Apartment owners replace the lock cylinder in a door when keys are lost or tenants change. They need a euro profile cylinder worked by a key from the stairwell and by a thumbturn from inside. Anyone inside must be able to get out without a key, even if a key or a broken blade stands in the outside keyway. The key should go in either way up. Burglars grip the outer end and bend it until the cylinder cracks at the lock; the halves must then stay joined. The stairwell is dry but dusty.

The maker is a lock factory with its own machining and pressing, selling 100,000 a year of this length. Its casting supplier accepts no wall much over 6 mm, and for fine grooves it has only pointed cutters.

The mortise lock and the cylinder standard, DIN 18252, fix these sizes:

| Interface | Size |
|---|---|
| Opening | head 17 mm, web 10 mm with round foot, 33 mm high |
| Length from cam centre | 30 mm outside, 40 mm inside |
| Fixing screw | M5, 19 mm below the axis, at the cam centre |
| Cam | radius 15 mm; 30° from the web when the key is drawn |

| Target or limit | Value |
|---|---|
| Torque from key or thumbturn, without yielding | 2.5 N m |
| Pull between the halves after cracking | at least 2 kN |
| Force to insert the key | at most 15 N |
| Extra push to get out past a key left outside | at most 10 N, one hand |
| Finger force each side for 1 N m at the thumbturn | at most 40 N |
| Thumbturn's projection from the cylinder | at most 45 mm |
| Different keys | at least 300 |
| Life | 40,000 key turns |
| Mass with one key | target 230 g |
| Works cost with one key | target €9 |

# The design

The lock fixes the outside of this cylinder, so my freedom lies inside a 17 mm head and a 10 mm web. Three needs pull against each other there: a plug that only the right key turns, a thumbturn that always turns the cam, and a web that survives bending where the cam gap and screw hole cut it away.

**Getting out past a key left outside**

If plug, cam and thumbturn were one shaft, the locked plug would also lock the person in. The plug therefore needs a coupling to the cam. A friction clutch is simple, but 2.5 N m at a radius of 5 mm and a friction of 0.2 needs 2,500 N of spring force, and the key may take only 15 N to insert. I choose a positive coupling: a slider in the plug's inner end, pushed by the key's tip into a slot in the cam.

The thumbturn's spindle is always in the cam, through two dogs standing 1.5 mm deep in its 3 mm inner wall. At rest the slider stands 0.55 mm clear of that wall. The key moves a pusher 2 mm, so the slider enters by 1.45 mm. A rigid pusher would stop the key whenever the thumbturn had left the cam out of line. I put a spring between pusher and slider: the key goes home anyway, and the slider drops in as the plug turns. Its wings are 0.45 mm off centre, so they fit at only one angle per turn. That puts the lug back at 30° when the key is drawn.

A key left outside, or a broken blade at full depth, holds the slider in the cam. For this case the thumbturn can be pressed in 1.9 mm. The dogs' tips then move from 0.5 to 2.4 mm and push the slider out past the wall's face at 2 mm. The return spring (12 coils of 0.35 mm wire) gives 0.29 N/mm × 8.85 mm = 2.6 N, and the slider's spring about 0.9 N, so the push is about 3.5 N.

The slider is sintered stainless steel and the cam sintered steel, since their small faces meet at every turn. At 2.5 N m the slider's wings bear at about 100 MPa and the brass dogs at about 80 MPa. The dogs bend hardest at their roots: 306 N on a 2.9 mm lever gives about 180 MPa, which half-hard brass bar carries.

**Key and pins**

A reversible key can have its code on both edges or on both flat faces. Edge cuts 1.65 mm deep would narrow an 8.6 mm blade to 5.3 mm. Dimples in the faces leave the edges whole, so I use those, in a brass blade 2.66 mm thick. Both faces are cut alike.

The pins stand at a 3.8 mm pitch, which leaves 0.8 mm of brass between 3 mm chambers. Five fit. A sixth would stand 7.5 mm from the cam's centre, inside the coupling's pocket, which reaches 9 mm. I use four depths, 0.35 mm apart. The first cut is limited to the two shallow ones, so that the blade keeps some strength there should the groove in the plug's face wear. That leaves 2 × 4⁴ = 512 codes, or 420 if each must use three depths. Four pins would give only 128.

Each driver's length makes up for its key pin's, so one spring and one cap serve all stacks. The keyway's ribs are V-shaped, because the matching grooves in the key need a pointed cutter.

That cutter has its price. I estimate that the blade at the plug's mouth twists only at 4.4 N m, but the pointed roots of its grooves yield locally from about 1 N m. The key's shank therefore carries the torque, in a straight-sided groove across the plug's face. The key's grooves run out 0.9 mm beyond its shoulder and the shank must bear beyond them, so I make the face groove 3 mm deep. The plug's head stands 3.5 mm out of the body for it, since a shank sunk deeper would meet the body. That also gives pliers a little more to grip.

**The weak place under the cam**

A solid brass web would have about 32 mm² left around the screw hole, but once it cracks nothing joins the halves. A hardened steel body would resist better, but its bores, slot and five chambers would all have to be cut in steel, which the €9 aim rules out. I keep a body of free-cutting brass, sawn from extruded profile, and cut a 4.2 mm slot in its foot for two hardened steel strips, each 2 mm thick.

The strips reach to 24 mm below the axis. A square edge deeper than 24.08 mm would break through the round foot. Around the screw they keep 0.85 and 2.35 mm of steel. Two 4 mm cross pins tie them to the halves. At 2 kN the shorter-seated end of a pin bears on 1.45 × 4 = 5.8 mm² of brass with 1 kN, or 170 MPa. Each pin bends under 1 kN on a lever of up to 2.3 mm, about 360 MPa, so it may bend a little but does not break. The thin edge of steel beside the screw sees about 280 MPa, far below the yield of C45 at 38 HRC.

The slot also gives access to the pin chambers. They are drilled through its floor and closed with pressed caps, which the strips cover.

**Plug, spindle and thumbturn**

Plug and spindle are turned from brass bar, with 12.95 mm journals in a 13 mm bore. Their inner ends cannot be reached along the axis, so each is held by a soft stainless clip. It is slipped in through the cam gap and its jaws are closed round the groove. The spindle's groove is 3 mm wide, so the clip can slide in it during the push.

For 1 N m at 40 N a side the fingers must be at least 25 mm apart; I make the thumbturn 32 mm wide. It is die-cast zinc, since its oval shape would need long milling. A solid paddle 18 mm thick breaks the caster's wall limit, and a core through the 14 mm neck could not reach its sides. I core it from the far end, which leaves paddle walls of 2 to 3 mm and saves some 30 g. A second core forms the socket from the neck's face, as the first 15 mm would otherwise be solid and 14 to 17 mm thick. A broach, passed through into the hollow, then fits the socket to the spindle's stub. A cast cup closes the opening. It is pressed in before buffing and plating, so no seam shows.

**Making and assembling**

At this volume the cam and slider earn their pressing dies and need no milling. Strips, clips and key blanks are punched from strip. Key pins, drivers, caps and pusher are turned from rod; the cross pins are headed from wire and ground. Springs are coiled from stainless wire. The set screw and E-clip are bought.

The pusher, its spring, the slider and the E-clip go together first, then into the plug behind the key pins. The cam drops into the gap from above, the plug enters from the key end, and the spindle with its return spring from the other. The clips are closed. Drivers, springs and caps go in through the slot, then the strips and cross pins. The thumbturn, with its cover in place, is secured by the set screw. Dry graphite lubricates the pins, as oil would hold dust.

**Check**

- Lock interfaces: met with the parts centred, but barely at the round foot. The strips' edges lie 0.08 mm inside it, which their play can use up, and the cross pins' flat ends about 0.01 mm. The strips' lower outer edges must therefore be chamfered, and the pins pressed in deeper. The cam clears the body by 0.3 mm, or 0.2 mm with all play taken up, and its lug can be parked within the web for fitting.
- Torque, 2.5 N m: met from the thumbturn, whose dogs see about 180 MPa where half-hard C360 yields at about 310 MPa; not shown at the key, which also needs testing. The shank is wider than the blade, so it touches first, at two edges 10.5 mm apart with 240 N each. These bed in by about 0.005 mm, until 0.3 mm of their width bears at 300 MPa; the shank itself sees about 100 MPa in shear. If the load spreads evenly along the groove's 2.6 mm of straight wall, 2.5 × 0.9 / 2.6 = 0.87 N m is left where the key's own grooves end, below the 1 N m at which their roots yield. But that spread is assumed, and bedding in is itself local yielding. The groove's fit or the shank's edges must change so that they bear without it, and the load along the wall has to be worked out.
- Pull after cracking, 2 kN: met by calculation; a real bending attack is to be tested.
- Key insertion: met by calculation, about 7.6 N. Five pins at 1.1 N on 30° flanks with a friction of 0.2 take 4.8 N, and the coupling springs 2.8 N.
- Push past a key: missed. The limit is kept only if the thumbturn is pressed before it is turned, at about 3.5 N before friction. Turning first against a held plug clamps the slider, and the push then takes more. That could trap someone in a fire, so the dogs must become a piece of their own, which a ramp inside the spindle presses in as the thumbturn starts to turn. Its slope and free play have to be worked out, so that it beats the clamping yet stays at rest when the key turns the thumbturn along.
- Finger force: to be tested. It is 32 N at the very edges of the paddle's outer half, and 40 N about 3 mm in from them; close to the neck the paddle is narrower and takes more. If hands press further in than that, the paddle must be made wider.
- Projection: met, 38.2 mm.
- Casting wall: met round the hollow, 2 to 3 mm; barely met at the paddle's root. There the paddle's edges lie 11.4 mm from the axis and the socket's core reaches 4.2 mm, which leaves room for a ball of about 6.5 mm between core, hollow and outside. This spot has to be agreed with the caster.
- Different keys: met, 420.
- Life: to be tested, with dust in the keyway.
- Mass: missed, at an estimated 278 g. The standard profile filled with brass is 381 mm² × 70 mm, or 227 g by itself. Aluminium would be lighter, but I want brass for the sliding bore and chambers. Will the buyer accept 278 g?
- Cost: not costed, so the €9 stays open until all pieces and the assembly are priced. The extruded profile, pressed cam and slider, punched strips and shared springs and caps serve it.

Two fits are narrow. The pin joints lie 0.005 mm inside the plug's surface with the key centred, and 0.08 mm with it against the far wall. The shortest driver enters the plug by only 0.505 mm. The tolerances of key, pins, plug and bore have yet to be added up for both. There is no weather seal and no protection against drilling.

The model that follows does not yet have the ramp. The cylinder must not be released before the ramp is in, and both the ramp and the face groove are tested.

design.py (build123d, millimetres) builds the pieces and their assembly, and ends with product, the parts list, where each made piece names the folder of its shop programs. Its other words: bodies: what moves as one, the first standing still; joins: how the copies of a body hold; joints: a tree, each at 0 in the pose drawn; after: joints that move first; stops: copies that meet at the end of a range; followers: pushed along until they touch; springs: their two ends; order: each copy with the way it comes from, and how far; show: about six seconds of the product at work; stands: false if it is held, hung or bolted down; mounted: what a wall, door or bench holds; set: formed after fitting; comes_out: pulls right out; part_of: the larger machine; yearly: how many are made in a year; spec: the ratings, loads, sizes and flows of such a product.

FILE: design.py
"""Euro profile cylinder 30/40: dimple key outside, thumbturn inside, steel strips against snapping."""
from math import radians, tan

from build123d import *

# The plug's axis is X, with x = 0 at the cam; the web points to -Y.

# Body: DIN 18252 profile, with its M5 fixing thread
HEAD_D, WEB_W, HEIGHT = 17, 10, 33
FOOT = HEIGHT - HEAD_D / 2
KEY_SIDE, KNOB_SIDE = 30, 40
LENGTH = KEY_SIDE + KNOB_SIDE
FIX_D, FIX_Y, FIX_SINK = 5, -19, 6
GAP_W, GAP_Y = 10, -15.3
SLOT_W, SLOT_Y = 4.2, -15
BORE_D = 13
RECESS_D = 14.3
RECESS = 1.2  # depth of the seat for the plug's head
PUSH = 1.9  # pressed in so far, the thumbturn pushes the slider out of the cam, and turns whatever is in the keyway

# Strips and their cross pins
STRIP_T, STRIP_W, STRIP_Y, STRIP_R = 2, 8.5, -24, 1
FIX_CLEAR = 5.3  # ISO 273 clearance for the fixing screw, with steel all round it
CROSS_D, CROSS_L, CROSS_SUNK, CROSS_DOME, CROSS_CHAMFER = 4, 9, 0.35, 0.4, 0.2
CROSS_AT = [(x, -19.5) for x in (-27, 18)]  # pressed in from opposite sides
CROSS_TIGHT, CROSS_LEAD = 0.015, 0.4  # as ground; the zinc adds 0.01
CROSS_CLEAR = 4.15  # the pins grip the body's two cheeks, and pass the strips freely

# Cam (DIN 18252: radius 15, at 30 degrees from the web when the key is drawn) and clips
CAM_D, CAM_W, CAM_R, LUG_ROOT, LUG_TIP, LUG_BLEND = 16.5, 8.2, 15, 4, 5, 1
CAM_REST, CAM_PARKED = -30, -9
CAM_BORE, WALL_X = 13.1, (-1, 2)  # the two faces of its inner wall
CLIP_D, CLIP_T = 16.4, 0.76
CLIP_X = GAP_W / 2 - CLIP_T
GROOVE_D, GROOVE_W = 11.8, 1.1  # for the clips
CLIP_BORE, CLIP_MOUTH, CLIP_TAPER = GROOVE_D + 0.05, 10, 0.7  # closed so far that the jaws reach past the slot in the plug

# Plug and spindle
JOURNAL_D = BORE_D - 0.05
FLANGE_D, FLANGE_CHAMFER = 14, 0.5
FACE_X, STOP_X, FACE_LEAD = 33.5, 30.5, 0.4  # the key's shank turns the plug in a groove across the face, whose sloping mouth leads the key in
SEAT, GROOVE_X = RECESS - 0.05, CLIP_X - 0.1  # these leave the plug its end play
PLUG_X, SPINDLE_X = 2.7, WALL_X[0] - PUSH - 0.25  # inner ends
STUB_D, STUB_FLAT, STUB_L, STUB_PLAY = 9, 3.5, 16, 0.06  # a D that carries the thumbturn's torque
SINK_D, SINK = 4.4, 1.2  # the set screw's tip stands in this recess of the flat
EDGE = 0.3  # small chamfers and radii

# Keyway and key
KEYWAY_W, KEYWAY_TOP, KEY_Z = 2.81, 2.3, -2.1
RIBS = (2.1, 0.6)  # from the blade's middle
RIB_H, RIB_TIP, RIB_ANGLE = 0.8, 0.16, 60  # V-shaped, since no ball mill is small enough for round grooves in the key
KEY_T, BLADE_W, BLADE_L = 2.66, 8.6, 23.5  # the blade's edge closes the keyway flush, and carries the drivers across it
VEE_DEPTH, VEE_RUNOUT, FLARE_DEPTH, FLARE_L = 1, 0.3, 1.4, 2.8  # grooves for the ribs, opened wider at the tip
TIP_BEVEL, RAMP_DEPTH, RAMP_W = 0.35, 1.75, 1  # on both faces of the tip: a bevel, and a ramp for the pins
POINT = 0.04  # flat at the bottom of grooves and dimples
SHANK_W, SHANK_L, BOW_W, BOW_L, BOW_R, RING_HOLE = 12, 8, 24, 22, 8, 5
RING_X = SHANK_L + BOW_L - 6.5

# Pin stacks: key pin, driver, spring and cap, lubricated with graphite
CODE = "BDACB"  # from the face inward; the first cut is A or B, in case a worn face groove leaves the torque to the blade
DIMPLE, DIMPLE_ANGLE = {"A": 0.6, "B": 0.95, "C": 1.3, "D": 1.65}, 120  # depths of the cones
FIRST_PIN, PIN_PITCH = 26.5, 3.8
PIN_X = [FIRST_PIN - i * PIN_PITCH for i in range(len(CODE))]
CHAMBER_D, PIN_D, NOSE_BORE, NOSE_D, PIN_TIP = 3, 2.85, 2.1, 1.95, 0.4
FOOT_D, FOOT_L, PIN_DOME = 2.25, 0.65, 0.15  # a key pin's tapered foot finds its chamber, and centres the plug
DRIVER_CHAMFER = (0.2, 0.08)  # width and depth: a shallow slope
STEP_Y = -2  # the key pins rest on this step
REACH = 2.15  # of the pins' cones past the blade's face, at rest
SHEAR_Y = 0.03 - BORE_D / 2  # the right key brings the joints between key pins and drivers here
LIFT = {cut: REACH - depth for cut, depth in DIMPLE.items()}
DIMPLES = [(x - STOP_X, DIMPLE[cut]) for x, cut in zip(PIN_X, CODE)]
DRIVER_IN_BODY = 3
CAP_L, CAP_TIGHT, CAP_LEAD, CAP_HEAD_D, CAP_HEAD_T, SPIGOT_D, SPIGOT_L = 1.5, 0.05, 0.4, 3.6, 0.4, 2.1, 1
SPRING_Y = (SLOT_Y + CAP_L, SHEAR_Y - DRIVER_IN_BODY)
PIN_SPRING = {"wire": 0.22, "outer": 2.7, "active_coils": 4, "free_length": 5.4, "fitted_length": SPRING_Y[1] - SPRING_Y[0]}

# Coupling: the key presses the pusher, and a spring on its stem presses the slider on. If the cam is out of line,
# the key still goes home and turns, and the slider drops in when its slot comes round: its wings are off centre, and fit one way only.
# The spindle's dogs are always in the cam. When the thumbturn is pressed, their tips bear on the slider's hub and hold it clear of the cam.
HUB_D, HUB_L, SLIDER_L, WING_SPAN, WING_T, WING_Y, PLAY = 6.2, 1.8, 4.3, 11.2, 3.9, 0.45, 0.2
SLIDER_X, POCKET_X = 2.55, 9
STEM_D, STEM_BORE, STEM_NOSE, STEM_POINT, BUTTON_T = 2.5, 2.65, 2.5, 0.8, 0.8  # the pusher
E_GROOVE, E_GROOVE_W, E_D, E_T = 1.9, 0.55, 4.5, 0.5  # DIN 6799
DOG_T, DOG_X, DOG_BORE, SPRING_BORE, SPRING_X = 3, 0.5, 5, 4, -9  # the spindle's inner end
E_X, HUB_X, BUTTON_X = SLIDER_X - E_T, SLIDER_X + HUB_L, POCKET_X - BUTTON_T
PUSHER_L = POCKET_X - E_X + STEM_NOSE
RETURN_SPRING = {"wire": 0.35, "outer": 3.7, "active_coils": 12, "free_length": 16, "fitted_length": E_X - SPRING_X}
SLIDER_SPRING = {"wire": 0.25, "outer": 4, "active_coils": 3, "free_length": 6, "fitted_length": BUTTON_X - HUB_X}
STROKE = POCKET_X - (STOP_X - BLADE_L)

# Thumbturn, measured from its neck's face
KNOB_X = -KNOB_SIDE - 0.2
KNOB_L, PADDLE_W, PADDLE_T, KNOB_BLEND, DRAFT = 38, 32, 18, 1.6, 1
NECK_D, NECK_L, NECK_BLEND = 14.2, 7.5, 0.8
FACETS = [(-NECK_L, 15.6, 26), (-KNOB_L, 47.6, 52)]  # the oval cone that cuts the facets: x, width, height
SOCKET_L, BROACH = 15, 0.2  # the socket is cored from the neck's face, and broached to size
# A solid paddle is too thick for the die-casting shop's 6 mm wall, and no core through the neck reaches its sides: it is cored from its end
COVER_W, COVER_H, COVER_L, COVER_T, COVER_TIGHT = 28.4, 14.4, 7, 1.2, 0.08  # a cup, pressed in flush on its taper
HOLLOW = [(COVER_L - KNOB_L, 26, 12.2), (-24, 25, 11.6), (-SOCKET_L, 17, 11)]
SCREW_D, SCREW_L, SCREW_AT = 4, 6, 11

AXIS_Z = BOW_W / 2 - KEY_Z
KEY_TRAVEL = 58
LOW = (Align.CENTER, Align.CENTER, Align.MIN)


def across(x):
    """The plane square to the plug's axis at x."""
    return Plane.YZ.offset(x)


def euro_profile():
    with BuildSketch() as profile:
        Circle(HEAD_D / 2)
        SlotCenterPoint((-(FOOT - WEB_W / 2) / 2, 0), (0, 0), WEB_W)
    return profile.sketch


def keyway_profile():
    """Open to one side, with two ribs on each wall."""
    root = RIB_TIP + 2 * RIB_H * tan(radians(RIB_ANGLE / 2))
    with BuildSketch() as keyway:
        with Locations((0, KEYWAY_TOP)):
            Rectangle(KEYWAY_W, KEYWAY_TOP + FLANGE_D / 2 + EDGE, align=(Align.CENTER, Align.MAX))
        for side in (1, -1):
            with Locations(*[(-side * (KEYWAY_W - RIB_H) / 2, KEY_Z + side * rib) for rib in RIBS]):
                Trapezoid(root, RIB_H, 90 - RIB_ANGLE / 2, rotation=-side * 90, mode=Mode.SUBTRACT)
    return keyway.sketch


def wing_profile(thickness, offset, play=0):
    """A tongue across the axis: the slider's wings, or the spindle's dogs."""
    with BuildSketch() as profile:
        Circle((WING_SPAN + play) / 2)
        with Locations((offset, 0)):
            Rectangle(thickness + play, BORE_D, mode=Mode.INTERSECT)
    return profile.sketch


def slider_profile(play=0):
    with BuildSketch() as profile:
        add(wing_profile(WING_T, WING_Y, play))
        fillet(profile.vertices(), EDGE)
        Circle((HUB_D + play) / 2)
    return profile.sketch


def stub_profile(play=0):
    with BuildSketch() as profile:
        Circle((STUB_D - play) / 2)
        with Locations((0, play / 2 - STUB_FLAT)):
            Rectangle(STUB_D, STUB_D, align=(Align.CENTER, Align.MAX), mode=Mode.SUBTRACT)
    return profile.sketch


def cam_profile():
    """A disc with a slightly flared lug."""
    at_axis = LUG_TIP - (LUG_TIP - LUG_ROOT) * CAM_R / (CAM_R - CAM_D / 2)
    with BuildSketch() as profile:
        Polygon((-CAM_R, -LUG_TIP / 2), (0, -at_axis / 2), (0, at_axis / 2), (-CAM_R, LUG_TIP / 2), align=None)
        Circle(CAM_R, mode=Mode.INTERSECT)
        Circle(CAM_D / 2)
        fillet(profile.vertices().filter_by_position(Axis.X, -CAM_D / 2, -CAM_D / 4), LUG_BLEND)
        fillet(profile.vertices().group_by(Axis.X)[0], EDGE)
    return profile.sketch


def cam_slots():
    """A cross: one slot for the slider and one for the spindle's dogs."""
    with BuildSketch() as slots:
        add(slider_profile(PLAY), rotation=-CAM_REST)
        add(wing_profile(DOG_T, 0, PLAY), rotation=90 - CAM_REST)
    return slots.sketch


def make_body():
    """The chambers are drilled through the slot's floor, and the strips cover their caps."""
    with BuildPart() as body:
        with BuildSketch(across(-KNOB_SIDE)):
            add(euro_profile())
        extrude(amount=LENGTH)
        with Locations(across(KEY_SIDE)):
            CounterBoreHole(BORE_D / 2, RECESS_D / 2, RECESS)
        with Locations(Plane.ZY.offset(KNOB_SIDE)):
            Hole(RECESS_D / 2, SEAT + PUSH)
        with Locations((0, GAP_Y)):
            Box(GAP_W, HEIGHT, HEIGHT, align=(Align.CENTER, Align.MIN, Align.CENTER), mode=Mode.SUBTRACT)
        with Locations((0, SLOT_Y)):
            Box(2 * LENGTH, HEIGHT, SLOT_W, align=(Align.CENTER, Align.MAX, Align.CENTER), mode=Mode.SUBTRACT)
        with Locations(Pos(0, FIX_Y, WEB_W / 2), Pos(0, FIX_Y, -WEB_W / 2) * Rot(X=180)):
            CounterSinkHole(FIX_D / 2, FIX_SINK / 2, counter_sink_angle=90)
        with Locations(*CROSS_AT):
            Hole(CROSS_D / 2)
        with BuildSketch(Plane.XZ):  # pin chambers
            with Locations(*[(x, 0) for x in PIN_X]):
                Circle(CHAMBER_D / 2)
        extrude(amount=-SLOT_Y, mode=Mode.SUBTRACT)
    return body.part


def make_strip():
    with BuildPart() as strip:
        with BuildSketch():
            with Locations((-KNOB_SIDE, STRIP_Y)):
                RectangleRounded(LENGTH, STRIP_W, STRIP_R, align=Align.MIN)
            with Locations((0, FIX_Y)):
                Circle(FIX_CLEAR / 2, mode=Mode.SUBTRACT)
            with Locations(*CROSS_AT):
                Circle(CROSS_CLEAR / 2, mode=Mode.SUBTRACT)
        extrude(amount=STRIP_T)
    return strip.part


def make_cross_pin():
    """The domed end and a taper lead it in."""
    r = (CROSS_D + CROSS_TIGHT) / 2
    with BuildPart() as pin:
        with BuildSketch(Plane.XZ):
            with BuildLine():
                side = Polyline((0, CROSS_L), (0, 0), (r - CROSS_CHAMFER, 0), (r, CROSS_CHAMFER),
                                (r, CROSS_L - CROSS_DOME - CROSS_LEAD), (r - CROSS_CHAMFER, CROSS_L - CROSS_DOME))
                TangentArc((0, CROSS_L), side @ 1, tangent=(1, 0))
            make_face()
        revolve(axis=Axis.Z)
    return pin.part


def make_plug():
    shoulder = KEY_SIDE - SEAT
    with BuildPart() as plug:
        with Locations(across(PLUG_X)):
            Cylinder(JOURNAL_D / 2, shoulder - PLUG_X, align=LOW)
        with Locations(across(shoulder)):
            Cylinder(FLANGE_D / 2, FACE_X - shoulder, align=LOW)
        chamfer(plug.edges().group_by(Axis.X)[-1], FLANGE_CHAMFER)
        chamfer(plug.edges().group_by(Axis.X)[0], EDGE)
        with BuildSketch(across(GROOVE_X)):
            Circle(BORE_D / 2)
            Circle(GROOVE_D / 2, mode=Mode.SUBTRACT)
        extrude(amount=GROOVE_W, mode=Mode.SUBTRACT)
        with BuildSketch(across(POCKET_X)):  # the slider's pocket
            Circle((HUB_D + PLAY) / 2)
            with Locations((WING_Y, 0)):
                Rectangle(WING_T + PLAY, HEAD_D)
        extrude(amount=-POCKET_X, mode=Mode.SUBTRACT)
        with Locations(Plane.ZY.offset(-PLUG_X)):  # a chamfer leads the slider's hub back in
            CounterSinkHole((HUB_D + PLAY) / 2, (HUB_D + PLAY) / 2 + EDGE, EDGE, 90)
        for x, taper in ((STOP_X, 0), (FACE_X - FACE_LEAD, -45)):  # the shank's groove, and its mouth
            with BuildSketch(across(x)):
                Rectangle(KEYWAY_W, HEAD_D)
            extrude(amount=FACE_X - STOP_X, taper=taper, mode=Mode.SUBTRACT)
        with BuildSketch(Plane.YZ):
            add(keyway_profile())
        extrude(amount=FACE_X, mode=Mode.SUBTRACT)
        with Locations(*[Pos(x, -BORE_D / 2) * Rot(X=90) for x in PIN_X]):  # stepped pin bores
            CounterBoreHole(NOSE_BORE / 2, CHAMBER_D / 2, BORE_D / 2 + STEP_Y, BORE_D / 2)
    return plug.part


def make_spindle():
    shoulder = SEAT - KNOB_SIDE
    with BuildPart() as spindle:
        with Locations(across(shoulder)):
            Cylinder(JOURNAL_D / 2, SPINDLE_X - shoulder, align=LOW)
        with Locations(across(KNOB_X)):
            Cylinder(FLANGE_D / 2, shoulder - KNOB_X, align=LOW)
        with Locations(across(KNOB_X - STUB_L)):
            Cylinder((STUB_D - STUB_PLAY) / 2, STUB_L, align=LOW)
        ends = spindle.edges().group_by(Axis.X)
        chamfer(ends[0] + ends[-1], EDGE)
        with BuildSketch(across(-CLIP_X)):  # the clip slides in this groove when the thumbturn is pressed
            Circle(BORE_D / 2)
            Circle(GROOVE_D / 2, mode=Mode.SUBTRACT)
        extrude(amount=-GROOVE_W - PUSH, mode=Mode.SUBTRACT)
        with BuildSketch(across(SPINDLE_X)):  # two dogs, always in the cam
            add(wing_profile(DOG_T, 0), rotation=90 - CAM_REST)
        extrude(amount=DOG_X - SPINDLE_X)
        with Locations(across(DOG_X)):
            CounterBoreHole(SPRING_BORE / 2, DOG_BORE / 2, DOG_X - SPINDLE_X, DOG_X - SPRING_X)
        flat = Plane.YX.offset(STUB_FLAT - STUB_PLAY / 2)
        with BuildSketch(flat):
            with Locations((0, KNOB_X)):
                Rectangle(STUB_D, STUB_L, align=(Align.CENTER, Align.MAX))
        extrude(amount=STUB_D, mode=Mode.SUBTRACT)
        with Locations(flat * Pos(0, KNOB_X - SCREW_AT)):
            Hole(SINK_D / 2, SINK)
    return spindle.part


def make_cam():
    with BuildPart() as cam:
        with BuildSketch(Plane.YZ):
            add(cam_profile())
            Circle(CAM_BORE / 2, mode=Mode.SUBTRACT)
        extrude(amount=CAM_W / 2, both=True)
        with BuildSketch(across(WALL_X[0])):  # inner wall
            Circle(CAM_BORE / 2)
            add(cam_slots(), mode=Mode.SUBTRACT)
        extrude(amount=WALL_X[1] - WALL_X[0])
    return cam.part


def make_clip():
    """A soft crescent: it goes into its groove open, and its tapered jaws are then closed round the groove's floor."""
    with BuildPart() as clip:
        with BuildSketch() as outline:
            with Locations((-CLIP_TAPER, 0)):
                Circle(CLIP_D / 2 - CLIP_TAPER)
            Circle(CLIP_BORE / 2, mode=Mode.SUBTRACT)
            Rectangle(CLIP_D, CLIP_MOUTH, align=(Align.MIN, Align.CENTER), mode=Mode.SUBTRACT)
            fillet(outline.vertices().filter_by_position(Axis.X, 0, CLIP_D), CLIP_T / 2)
        extrude(amount=CLIP_T)
    return clip.part


def make_slider():
    """The wings run on behind the hub, and stay in the plug's slot when their fronts are in the cam."""
    with BuildPart() as slider:
        with BuildSketch(Plane.YZ):
            add(slider_profile())
        extrude(amount=SLIDER_L)
        with Locations(across(SLIDER_L)):
            CounterBoreHole(STEM_BORE / 2, (HUB_D + PLAY) / 2, SLIDER_L - HUB_L)
    return slider.part


def make_pusher():
    """A button for the key's tip, and a stem through the slider."""
    with BuildPart() as pusher:
        Cylinder(HUB_D / 2, BUTTON_T, align=LOW)
        Cylinder(STEM_D / 2, PUSHER_L, align=LOW)
        chamfer(pusher.edges().sort_by(Axis.Z)[-1], STEM_POINT)
        with BuildSketch(Plane.XY.offset(POCKET_X - E_X)):
            Circle(STEM_D)
            Circle(E_GROOVE / 2, mode=Mode.SUBTRACT)
        extrude(amount=-E_GROOVE_W, mode=Mode.SUBTRACT)
    return pusher.part


def make_e_clip():
    """DIN 6799 1.9."""
    with BuildPart() as clip:
        with BuildSketch():
            Circle(E_D / 2)
            Circle(E_GROOVE / 2, mode=Mode.SUBTRACT)
            Rectangle(E_D, 0.85 * E_GROOVE, align=(Align.MIN, Align.CENTER), mode=Mode.SUBTRACT)
        extrude(amount=E_T)
    return clip.part


def ovals(rows):
    """A body through ellipses about X: x, width and height of each."""
    with BuildPart() as body:
        for x, width, height in rows:
            with BuildSketch(across(x)):
                Ellipse(height / 2, width / 2, rotation=90)
        loft(ruled=True)
    return body.part


def oval_taper(x, length, width, height):
    """An oval that narrows by the draft, from x on."""
    lean = 2 * tan(radians(DRAFT)) * length
    return ovals([(x, width, height), (x + length, width - lean, height - lean)])


def knob_hollow():
    with BuildPart() as hollow:
        add(ovals(HOLLOW))
        fillet(hollow.edges().group_by(Axis.X)[-1], NECK_BLEND)
        add(oval_taper(-KNOB_L, COVER_L, COVER_W, COVER_H))
    return hollow.part


def socket_core():
    """Drafted, and small enough to leave the broach some metal."""
    with BuildPart() as core:
        for x, play in ((-SOCKET_L, BROACH + 2 * tan(radians(DRAFT)) * SOCKET_L), (0, BROACH)):
            with BuildSketch(across(x)):
                add(stub_profile(play))
        loft(ruled=True)
    return core.part


def knob_casting():
    """An oval paddle with two crowned facets, on a round neck."""
    with BuildPart() as knob:
        add(oval_taper(-KNOB_L, KNOB_L - NECK_L, PADDLE_W, PADDLE_T))
        add(ovals(FACETS), mode=Mode.INTERSECT)
        fillet(knob.edges().filter_by(lambda e: e.bounding_box().size.Y > 1), KNOB_BLEND)
        with BuildSketch(across(-NECK_L - KNOB_BLEND)):
            Circle(NECK_D / 2)
        extrude(amount=NECK_L + KNOB_BLEND, taper=DRAFT)
        fillet(knob.edges(Select.NEW), NECK_BLEND)
        add(knob_hollow(), mode=Mode.SUBTRACT)
        add(socket_core(), mode=Mode.SUBTRACT)
    return knob.part


def make_thumbturn():
    with BuildPart() as knob:
        add(knob_casting())
        with BuildSketch(Plane.YZ):
            add(stub_profile())
        extrude(amount=-SOCKET_L, mode=Mode.SUBTRACT)
        with BuildSketch():  # M4 thread for the set screw
            with Locations((-SCREW_AT, 0)):
                Circle(SCREW_D / 2)
        extrude(amount=-PADDLE_T, mode=Mode.SUBTRACT)
    return knob.part


def make_cover():
    """A cup that closes the thumbturn's hollow."""
    width, height = COVER_W - 2 * COVER_T, COVER_H - 2 * COVER_T
    with BuildPart() as cover:
        add(oval_taper(0, COVER_L, COVER_W + COVER_TIGHT, COVER_H + COVER_TIGHT))
        add(ovals([(COVER_T, width - 2 * EDGE, height - 2 * EDGE), (COVER_L, width, height)]), mode=Mode.SUBTRACT)
        fillet(cover.edges().group_by(Axis.X)[1].filter_by(lambda e: e.is_closed), NECK_BLEND)
    return cover.part


def make_set_screw():
    """ISO 4026 M4 x 6."""
    with BuildPart() as screw:
        Cylinder(SCREW_D / 2, SCREW_L, align=(Align.CENTER, Align.CENTER, Align.MAX))
        chamfer(screw.edges().sort_by(Axis.Z)[0], 0.45)
        with BuildSketch():
            RegularPolygon(1, 6, major_radius=False)
        extrude(amount=-2, mode=Mode.SUBTRACT)
    return screw.part

def key_pin_sizes(cut):
    """Heights of a key pin's shoulder, the base of its cone and its tip, from its domed end."""
    shoulder = STEP_Y - SHEAR_Y - LIFT[cut]
    apex, spread = -KEY_T / 2 + DIMPLE[cut] - SHEAR_Y, 2 * tan(radians(DIMPLE_ANGLE / 2))
    return shoulder, apex - NOSE_D / spread, apex - PIN_TIP / spread


def make_key_pin(cut):
    shoulder, cone, tip = key_pin_sizes(cut)
    with BuildPart() as pin:
        with BuildSketch(Plane.XZ):
            with BuildLine():
                side = Polyline((0, 0), (0, tip), (PIN_TIP / 2, tip), (NOSE_D / 2, cone), (NOSE_D / 2, shoulder),
                                (PIN_D / 2, shoulder), (PIN_D / 2, FOOT_L), (FOOT_D / 2, PIN_DOME))
                TangentArc((0, 0), side @ 1, tangent=(1, 0))
            make_face()
        revolve(axis=Axis.Z)
    return pin.part


def make_driver(cut):
    """Its length makes up for the key pin's, so that all stacks are equally high."""
    with BuildPart() as driver:
        Cylinder(PIN_D / 2, DRIVER_IN_BODY + LIFT[cut], align=LOW)
        for end in driver.faces().filter_by(Axis.Z):
            chamfer(end.edges(), *DRIVER_CHAMFER, reference=end)
    return driver.part


def cap_outline():
    """Radii and heights, from the spigot's end to the head."""
    r, top = (CHAMBER_D + CAP_TIGHT) / 2, CAP_L + SPIGOT_L
    return [(SPIGOT_D / 2 - EDGE, top), (SPIGOT_D / 2, top - EDGE), (SPIGOT_D / 2, CAP_L), (r - CAP_LEAD / 4, CAP_L), (r, CAP_L - CAP_LEAD),
            (r, 0), (CAP_HEAD_D / 2, 0), (CAP_HEAD_D / 2, -CAP_HEAD_T)]


def make_cap():
    """Its spigot stands in the spring, a taper leads it into the chamber, and its head stops on the slot's floor."""
    with BuildPart() as cap:
        with BuildSketch(Plane.XZ):
            Polygon((0, -CAP_HEAD_T), *reversed(cap_outline()), (0, CAP_L + SPIGOT_L), align=None)
        revolve(axis=Axis.Z)
    return cap.part


def make_spring(sizes):
    with BuildPart() as spring:
        Cylinder(sizes["outer"] / 2, sizes["fitted_length"], align=LOW)
        Hole(sizes["outer"] / 2 - sizes["wire"])
    return spring.part

def key_outline():
    """The shoulder is at x = 0 and the blade points to -X."""
    with BuildSketch() as outline:
        Rectangle(BLADE_L, BLADE_W, align=(Align.MAX, Align.CENTER))
        fillet(outline.vertices().group_by(Axis.X)[0], KEY_T / 2)
        Rectangle(SHANK_L + BOW_R, SHANK_W, align=(Align.MIN, Align.CENTER))
        with Locations((SHANK_L, 0)):
            RectangleRounded(BOW_L, BOW_W, BOW_R, align=(Align.MIN, Align.CENTER))
        fillet(outline.vertices().filter_by_position(Axis.X, -EDGE, EDGE), EDGE)
        fillet(outline.vertices().filter_by_position(Axis.X, SHANK_L + 0.1, SHANK_L + 1), KEY_T)
    return outline.sketch


def key_vees():
    """The straight V cuts in one face of the blade, by their angle: start, end and depth of each."""
    tip, side = -BLADE_L, BLADE_W / 2 + EDGE
    grooves = [((tip, rib), (VEE_RUNOUT, rib), VEE_DEPTH) for rib in RIBS]
    flares = [((tip, rib), (tip + FLARE_L, rib), FLARE_DEPTH) for rib in RIBS]
    edges = [((tip, y), (-VEE_DEPTH, y), VEE_DEPTH) for y in (side, -side)]
    bevel = (tip, -side), (tip, side), TIP_BEVEL
    ramp = (tip, -KEY_Z - RAMP_W / 2), (tip, -KEY_Z + RAMP_W / 2), RAMP_DEPTH
    return {RIB_ANGLE: grooves + flares + edges, DIMPLE_ANGLE: [bevel, ramp]}


def make_key():
    """Both faces are cut alike, so that it goes in either way up."""
    spread = tan(radians(DIMPLE_ANGLE / 2))
    with BuildPart() as key:
        with BuildSketch():
            add(key_outline())
            with Locations((RING_X, 0)):
                Circle(RING_HOLE / 2, mode=Mode.SUBTRACT)
        extrude(amount=KEY_T / 2, both=True)
        for face in (Plane.XY.offset(KEY_T / 2), Plane.XY.rotated((180, 0, 0)).offset(KEY_T / 2)):
            for angle, vees in key_vees().items():
                for start, end, depth in vees:
                    with BuildSketch(face):
                        SlotArc(Edge.make_line(start, end), 2 * depth * tan(radians(angle / 2)))
                    extrude(amount=POINT - depth, taper=angle / 2, mode=Mode.SUBTRACT)
            for x, depth in DIMPLES:
                with Locations(face * Pos(x, -KEY_Z, POINT - depth)):
                    Cone(POINT * spread, (depth + POINT) * spread, depth, align=LOW, mode=Mode.SUBTRACT)
    return key.part


LOCK = Pos(Z=AXIS_Z)
TURNED = LOCK * Rot(X=CAM_PARKED)


def stack(x, y):
    """On the chamber at x, pointing at the keyway."""
    return LOCK * Pos(x, y) * Rot(X=-90)


def stacks(cut, y):
    return [stack(x, y) for x, c in zip(PIN_X, CODE) if c == cut]


if __name__ == "__main__":
    strip, cross_pin, clip, cap, pin_spring = make_strip(), make_cross_pin(), make_clip(), make_cap(), make_spring(PIN_SPRING)
    assembly = Compound(children=[
        LOCK * make_body(),  # Body-1
        *[LOCK * Pos(Z=z) * strip for z in (-STRIP_T, 0)],  # Strip
        LOCK * Pos(*CROSS_AT[0], WEB_W / 2 - CROSS_SUNK) * Rot(X=180) * cross_pin,  # Cross pin-1
        LOCK * Pos(*CROSS_AT[1], CROSS_SUNK - WEB_W / 2) * cross_pin,  # Cross pin-2
        LOCK * make_plug(),  # Plug-1
        TURNED * make_cam(),  # Cam-1
        *[LOCK * Pos(X=x) * Rot(Y=90) * clip for x in (CLIP_X, -GAP_W / 2)],  # Clip
        TURNED * make_spindle(),  # Spindle-1
        TURNED * Pos(X=KNOB_X) * make_thumbturn(),  # Thumbturn-1
        TURNED * Pos(X=KNOB_X - KNOB_L) * make_cover(),  # Cover-1
        TURNED * Pos(KNOB_X - SCREW_AT, 0, STUB_PLAY / 2 - STUB_FLAT + SINK - SCREW_L) * Rot(X=180) * make_set_screw(),  # Set screw-1
        LOCK * Pos(X=SLIDER_X) * make_slider(),  # Slider-1
        LOCK * Pos(X=POCKET_X) * Rot(Y=-90) * make_pusher(),  # Pusher-1
        LOCK * Pos(X=E_X) * Rot(Y=90) * make_e_clip(),  # E-clip-1
        LOCK * Pos(X=HUB_X) * Rot(Y=90) * make_spring(SLIDER_SPRING),  # Slider spring-1
        LOCK * Pos(X=SPRING_X) * Rot(Y=90) * make_spring(RETURN_SPRING),  # Return spring-1
        *[place * make_key_pin("A") for place in stacks("A", SHEAR_Y + LIFT["A"])],  # Key pin A
        *[place * make_key_pin("B") for place in stacks("B", SHEAR_Y + LIFT["B"])],  # Key pin B
        *[place * make_key_pin("C") for place in stacks("C", SHEAR_Y + LIFT["C"])],  # Key pin C
        *[place * make_key_pin("D") for place in stacks("D", SHEAR_Y + LIFT["D"])],  # Key pin D
        *[place * make_driver("A") for place in stacks("A", SPRING_Y[1])],  # Driver A
        *[place * make_driver("B") for place in stacks("B", SPRING_Y[1])],  # Driver B
        *[place * make_driver("C") for place in stacks("C", SPRING_Y[1])],  # Driver C
        *[place * make_driver("D") for place in stacks("D", SPRING_Y[1])],  # Driver D
        *[stack(x, SPRING_Y[0]) * pin_spring for x in PIN_X],  # Pin spring
        *[stack(x, SLOT_Y) * cap for x in PIN_X],  # Cap
        LOCK * Pos(STOP_X + KEY_TRAVEL, 0, KEY_Z) * Rot(X=90) * make_key(),  # Key-1
    ])

N = range(1, len(CODE) + 1)
KEY_PINS, DRIVERS = ([f"{kind} {cut}-{CODE[:n].count(cut)}" for n, cut in zip(N, CODE)] for kind in ("Key pin", "Driver"))
ON_AXIS = {"at": [0, 0, AXIS_Z], "axis": [1, 0, 0]}
IN_LINE = CAM_REST - CAM_PARKED  # the thumbturn's angle at which the slider enters the cam
NICKEL = "#cbbd9e satin nickel"

product = {
    "name": "Euro profile cylinder with dimple key and thumbturn",
    "yearly": 100000,
    "pieces": {
        "Body": {"folder": "body", "material": "brass C360", "finish": NICKEL},
        "Strip": {"folder": "strip", "material": "steel C45", "finish": "zinc steel"},
        "Cross pin": {"folder": "cross_pin", "material": "cold-heading steel C10C", "finish": "zinc steel"},
        "Plug": {"folder": "plug", "material": "brass C360", "finish": "#bfb7a4 nickel"},
        "Cam": {"folder": "cam", "material": "sintered steel", "finish": "blackened steel"},
        "Clip": {"folder": "clip", "material": "stainless steel 304", "finish": "stainless steel", "set": True},
        "Spindle": {"folder": "spindle", "material": "brass C360", "finish": "brass"},
        "Thumbturn": {"folder": "thumbturn", "material": "zinc", "finish": NICKEL},
        "Cover": {"folder": "cover", "material": "zinc", "finish": NICKEL},
        "Set screw": {"bought": f"ISO4026 M{SCREW_D}x{SCREW_L}"},  # with a patch of thread locker
        "Slider": {"folder": "slider", "material": "sintered stainless steel", "finish": "stainless steel"},
        "Pusher": {"folder": "pusher", "material": "brass C360", "finish": "brass"},
        "E-clip": {"bought": f"DIN6799 {E_GROOVE}"},
        "Slider spring": {"folder": "slider_spring", "material": "stainless steel 304", "finish": "stainless steel"},
        "Return spring": {"folder": "return_spring", "material": "stainless steel 304", "finish": "stainless steel"},
        **{f"Key pin {cut}": {"folder": f"key_pin_{cut.lower()}", "material": "brass C360", "finish": "brass"} for cut in DIMPLE},
        **{f"Driver {cut}": {"folder": f"driver_{cut.lower()}", "material": "brass C360", "finish": "brass"} for cut in DIMPLE},
        "Pin spring": {"folder": "pin_spring", "material": "stainless steel 304", "finish": "stainless steel"},
        "Cap": {"folder": "cap", "material": "brass C360", "finish": "brass"},
        "Key": {"folder": "key", "material": "brass C260", "finish": "nickel"},  # hard-rolled strip (H04)
    },
    "bodies": {
        "frame": ["Body-1"],
        "plug": ["Plug-1"],
        "plug clip": ["Clip-1"],
        "cam": ["Cam-1"],
        "clip": ["Clip-2"],
        "knob": ["Spindle-1", "Thumbturn-1", "Cover-1", "Set screw-1"],
        "key": ["Key-1"],
        "pusher": ["Pusher-1", "E-clip-1", "Slider spring-1", "Return spring-1"],
        "slider": ["Slider-1"],
        **{f"pin {n}": [pin] for n, pin in zip(N, KEY_PINS)},
        **{f"driver {n}": [driver] for n, driver in zip(N, DRIVERS)},
    },
    "joins": [
        *[[f"Cross pin-{n}", "Body-1", "press"] for n in (1, 2)],
        *[[f"Cap-{n}", "Body-1", "press"] for n in N],
        ["Cover-1", "Thumbturn-1", "press"],
    ],
    "joints": [
        {"name": "plug", "type": "hinge", "on": "frame", "moves": "plug", **ON_AXIS, "after": {"thumbturn": IN_LINE, "key": KEY_TRAVEL}},
        # Cam and spindle turn with the plug only while the slider is in the cam; their angle is counted from the plug
        {"name": "thumbturn", "type": "hinge", "on": "plug", "moves": "cam", **ON_AXIS},
        {"name": "press", "type": "slide", "on": "cam", "moves": "knob", **ON_AXIS, "range": [0, PUSH]},
        {"name": "clip", "type": "hinge", "on": "cam", "moves": "clip", **ON_AXIS},
        {"name": "plug clip", "type": "hinge", "on": "plug", "moves": "plug clip", **ON_AXIS},
        {"name": "key", "type": "slide", "on": "plug", "moves": "key", "at": [STOP_X, 0, AXIS_Z + KEY_Z], "axis": [-1, 0, 0], "range": [0, KEY_TRAVEL], "comes_out": True},
        *[{"name": name, "type": "slide", "on": "plug", "moves": name, "at": [x, 0, AXIS_Z], "axis": [-1, 0, 0], "range": [0, STROKE]}
          for name, x in (("pusher", POCKET_X), ("slider", HUB_X))],
        *[{"name": f"{kind} {n}", "type": "slide", "on": on, "moves": f"{kind} {n}", "at": [x, SHEAR_Y, AXIS_Z], "axis": [0, -1, 0], "range": [0, REACH - PIN_TIP / 2]}
          for kind, on in (("pin", "plug"), ("driver", "frame")) for n, x in zip(N, PIN_X)],
    ],
    "stops": [
        {"joint": "key", "at": KEY_TRAVEL, "between": ["Key-1", "Plug-1"]},
        {"joint": "press", "at": 0, "between": ["Spindle-1", "Clip-2"]},
        {"joint": "press", "at": PUSH, "between": ["Spindle-1", "Body-1"]},
    ],
    "followers": [
        {"joint": "pusher", "between": ["Pusher-1", "Key-1"], "toward": -1},
        {"joint": "slider", "between": ["Slider-1", "E-clip-1", "Cam-1", "Spindle-1"], "toward": 1},
        *[{"joint": f"pin {n}", "between": [pin, "Key-1"], "toward": -1} for n, pin in zip(N, KEY_PINS)],
        *[{"joint": f"driver {n}", "between": [driver, pin, "Plug-1", "Key-1"], "toward": -1} for n, driver, pin in zip(N, DRIVERS, KEY_PINS)],
    ],
    "springs": [
        {"copy": "Return spring-1", "from": ["pusher", [E_X, 0, AXIS_Z]], "to": ["knob", [SPRING_X, 0, AXIS_Z]]},
        {"copy": "Slider spring-1", "from": ["pusher", [BUTTON_X, 0, AXIS_Z]], "to": ["slider", [HUB_X, 0, AXIS_Z]]},
        *[{"copy": f"Pin spring-{n}", "from": ["frame", [x, SPRING_Y[0], AXIS_Z]], "to": [f"driver {n}", [x, SPRING_Y[1], AXIS_Z]]} for n, x in zip(N, PIN_X)],
    ],
    "order": [
        {"put": ["Body-1"]},
        {"group": "coupling", "steps": [{"put": ["Pusher-1"]}, {"put": ["Slider spring-1"], "from": [-1, 0, 0], "travel": 10},
                                        {"put": ["Slider-1"], "from": [-1, 0, 0], "travel": 10}, {"put": ["E-clip-1"], "from": [0, 0, 1], "travel": 9}]},
        {"group": "plug", "steps": [{"put": ["Plug-1"]}, {"put": KEY_PINS, "from": [0, -1, 0], "travel": 10}, {"put": ["@coupling"], "from": [-1, 0, 0], "travel": 12}]},
        {"put": ["Cam-1"], "from": [0, 1, 0], "travel": 28},
        {"put": ["@plug"], "from": [1, 0, 0], "travel": 35},
        {"group": "spindle", "steps": [{"put": ["Spindle-1"]}, {"put": ["Return spring-1"], "from": [1, 0, 0], "travel": 15}]},
        {"put": ["@spindle"], "from": [-1, 0, 0], "travel": 45},
        {"put": ["Clip-1", "Clip-2"], "from": [0, 0, 1], "travel": 20},
        {"put": DRIVERS, "from": [0, -1, 0], "travel": 22},
        {"put": [f"Pin spring-{n}" for n in N], "from": [0, -1, 0], "travel": 20},
        *[{"put": [f"Cap-{n}"], "from": [0, -1, 0], "travel": 15} for n in N],
        {"put": ["Strip-1"], "from": [0, -1, 0], "travel": 12},
        {"put": ["Strip-2"], "from": [0, -1, 0], "travel": 12},
        {"put": ["Cross pin-1"], "from": [0, 0, 1], "travel": 12},
        {"put": ["Cross pin-2"], "from": [0, 0, -1], "travel": 12},
        {"group": "thumbturn", "steps": [{"put": ["Thumbturn-1"]}, {"put": ["Cover-1"], "from": [-1, 0, 0], "travel": 10}]},
        {"put": ["@thumbturn"], "from": [-1, 0, 0], "travel": 20},
        {"put": ["Set screw-1"], "from": list(Vector(0, 0, -1).rotate(Axis.X, CAM_PARKED)), "travel": 10},
        {"put": ["Key-1"], "from": [1, 0, 0], "travel": 10},
    ],
    "show": [
        {"move": {"thumbturn": -360}, "seconds": 1.3},
        {"move": {"key": KEY_TRAVEL}, "seconds": 1},
        {"move": {"plug": -IN_LINE, "thumbturn": IN_LINE - 360}, "seconds": 0.4},
        {"move": {"plug": 360}, "seconds": 1.4},
        {"move": {"press": PUSH}, "seconds": 0.3},
        {"move": {"thumbturn": 0}, "seconds": 1.2},
        {"move": {"press": 0, "key": 0}, "seconds": 0.9},
    ],
    "stands": False,
    "mounted": ["Body-1"],
    "part_of": "mortise door lock",
    "spec": {"mates": [["Body-1", "M5"]], "loads": [{"joint": "thumbturn", "newton_metres": 2.5}, {"joint": "plug", "newton_metres": 2.5}]},
}
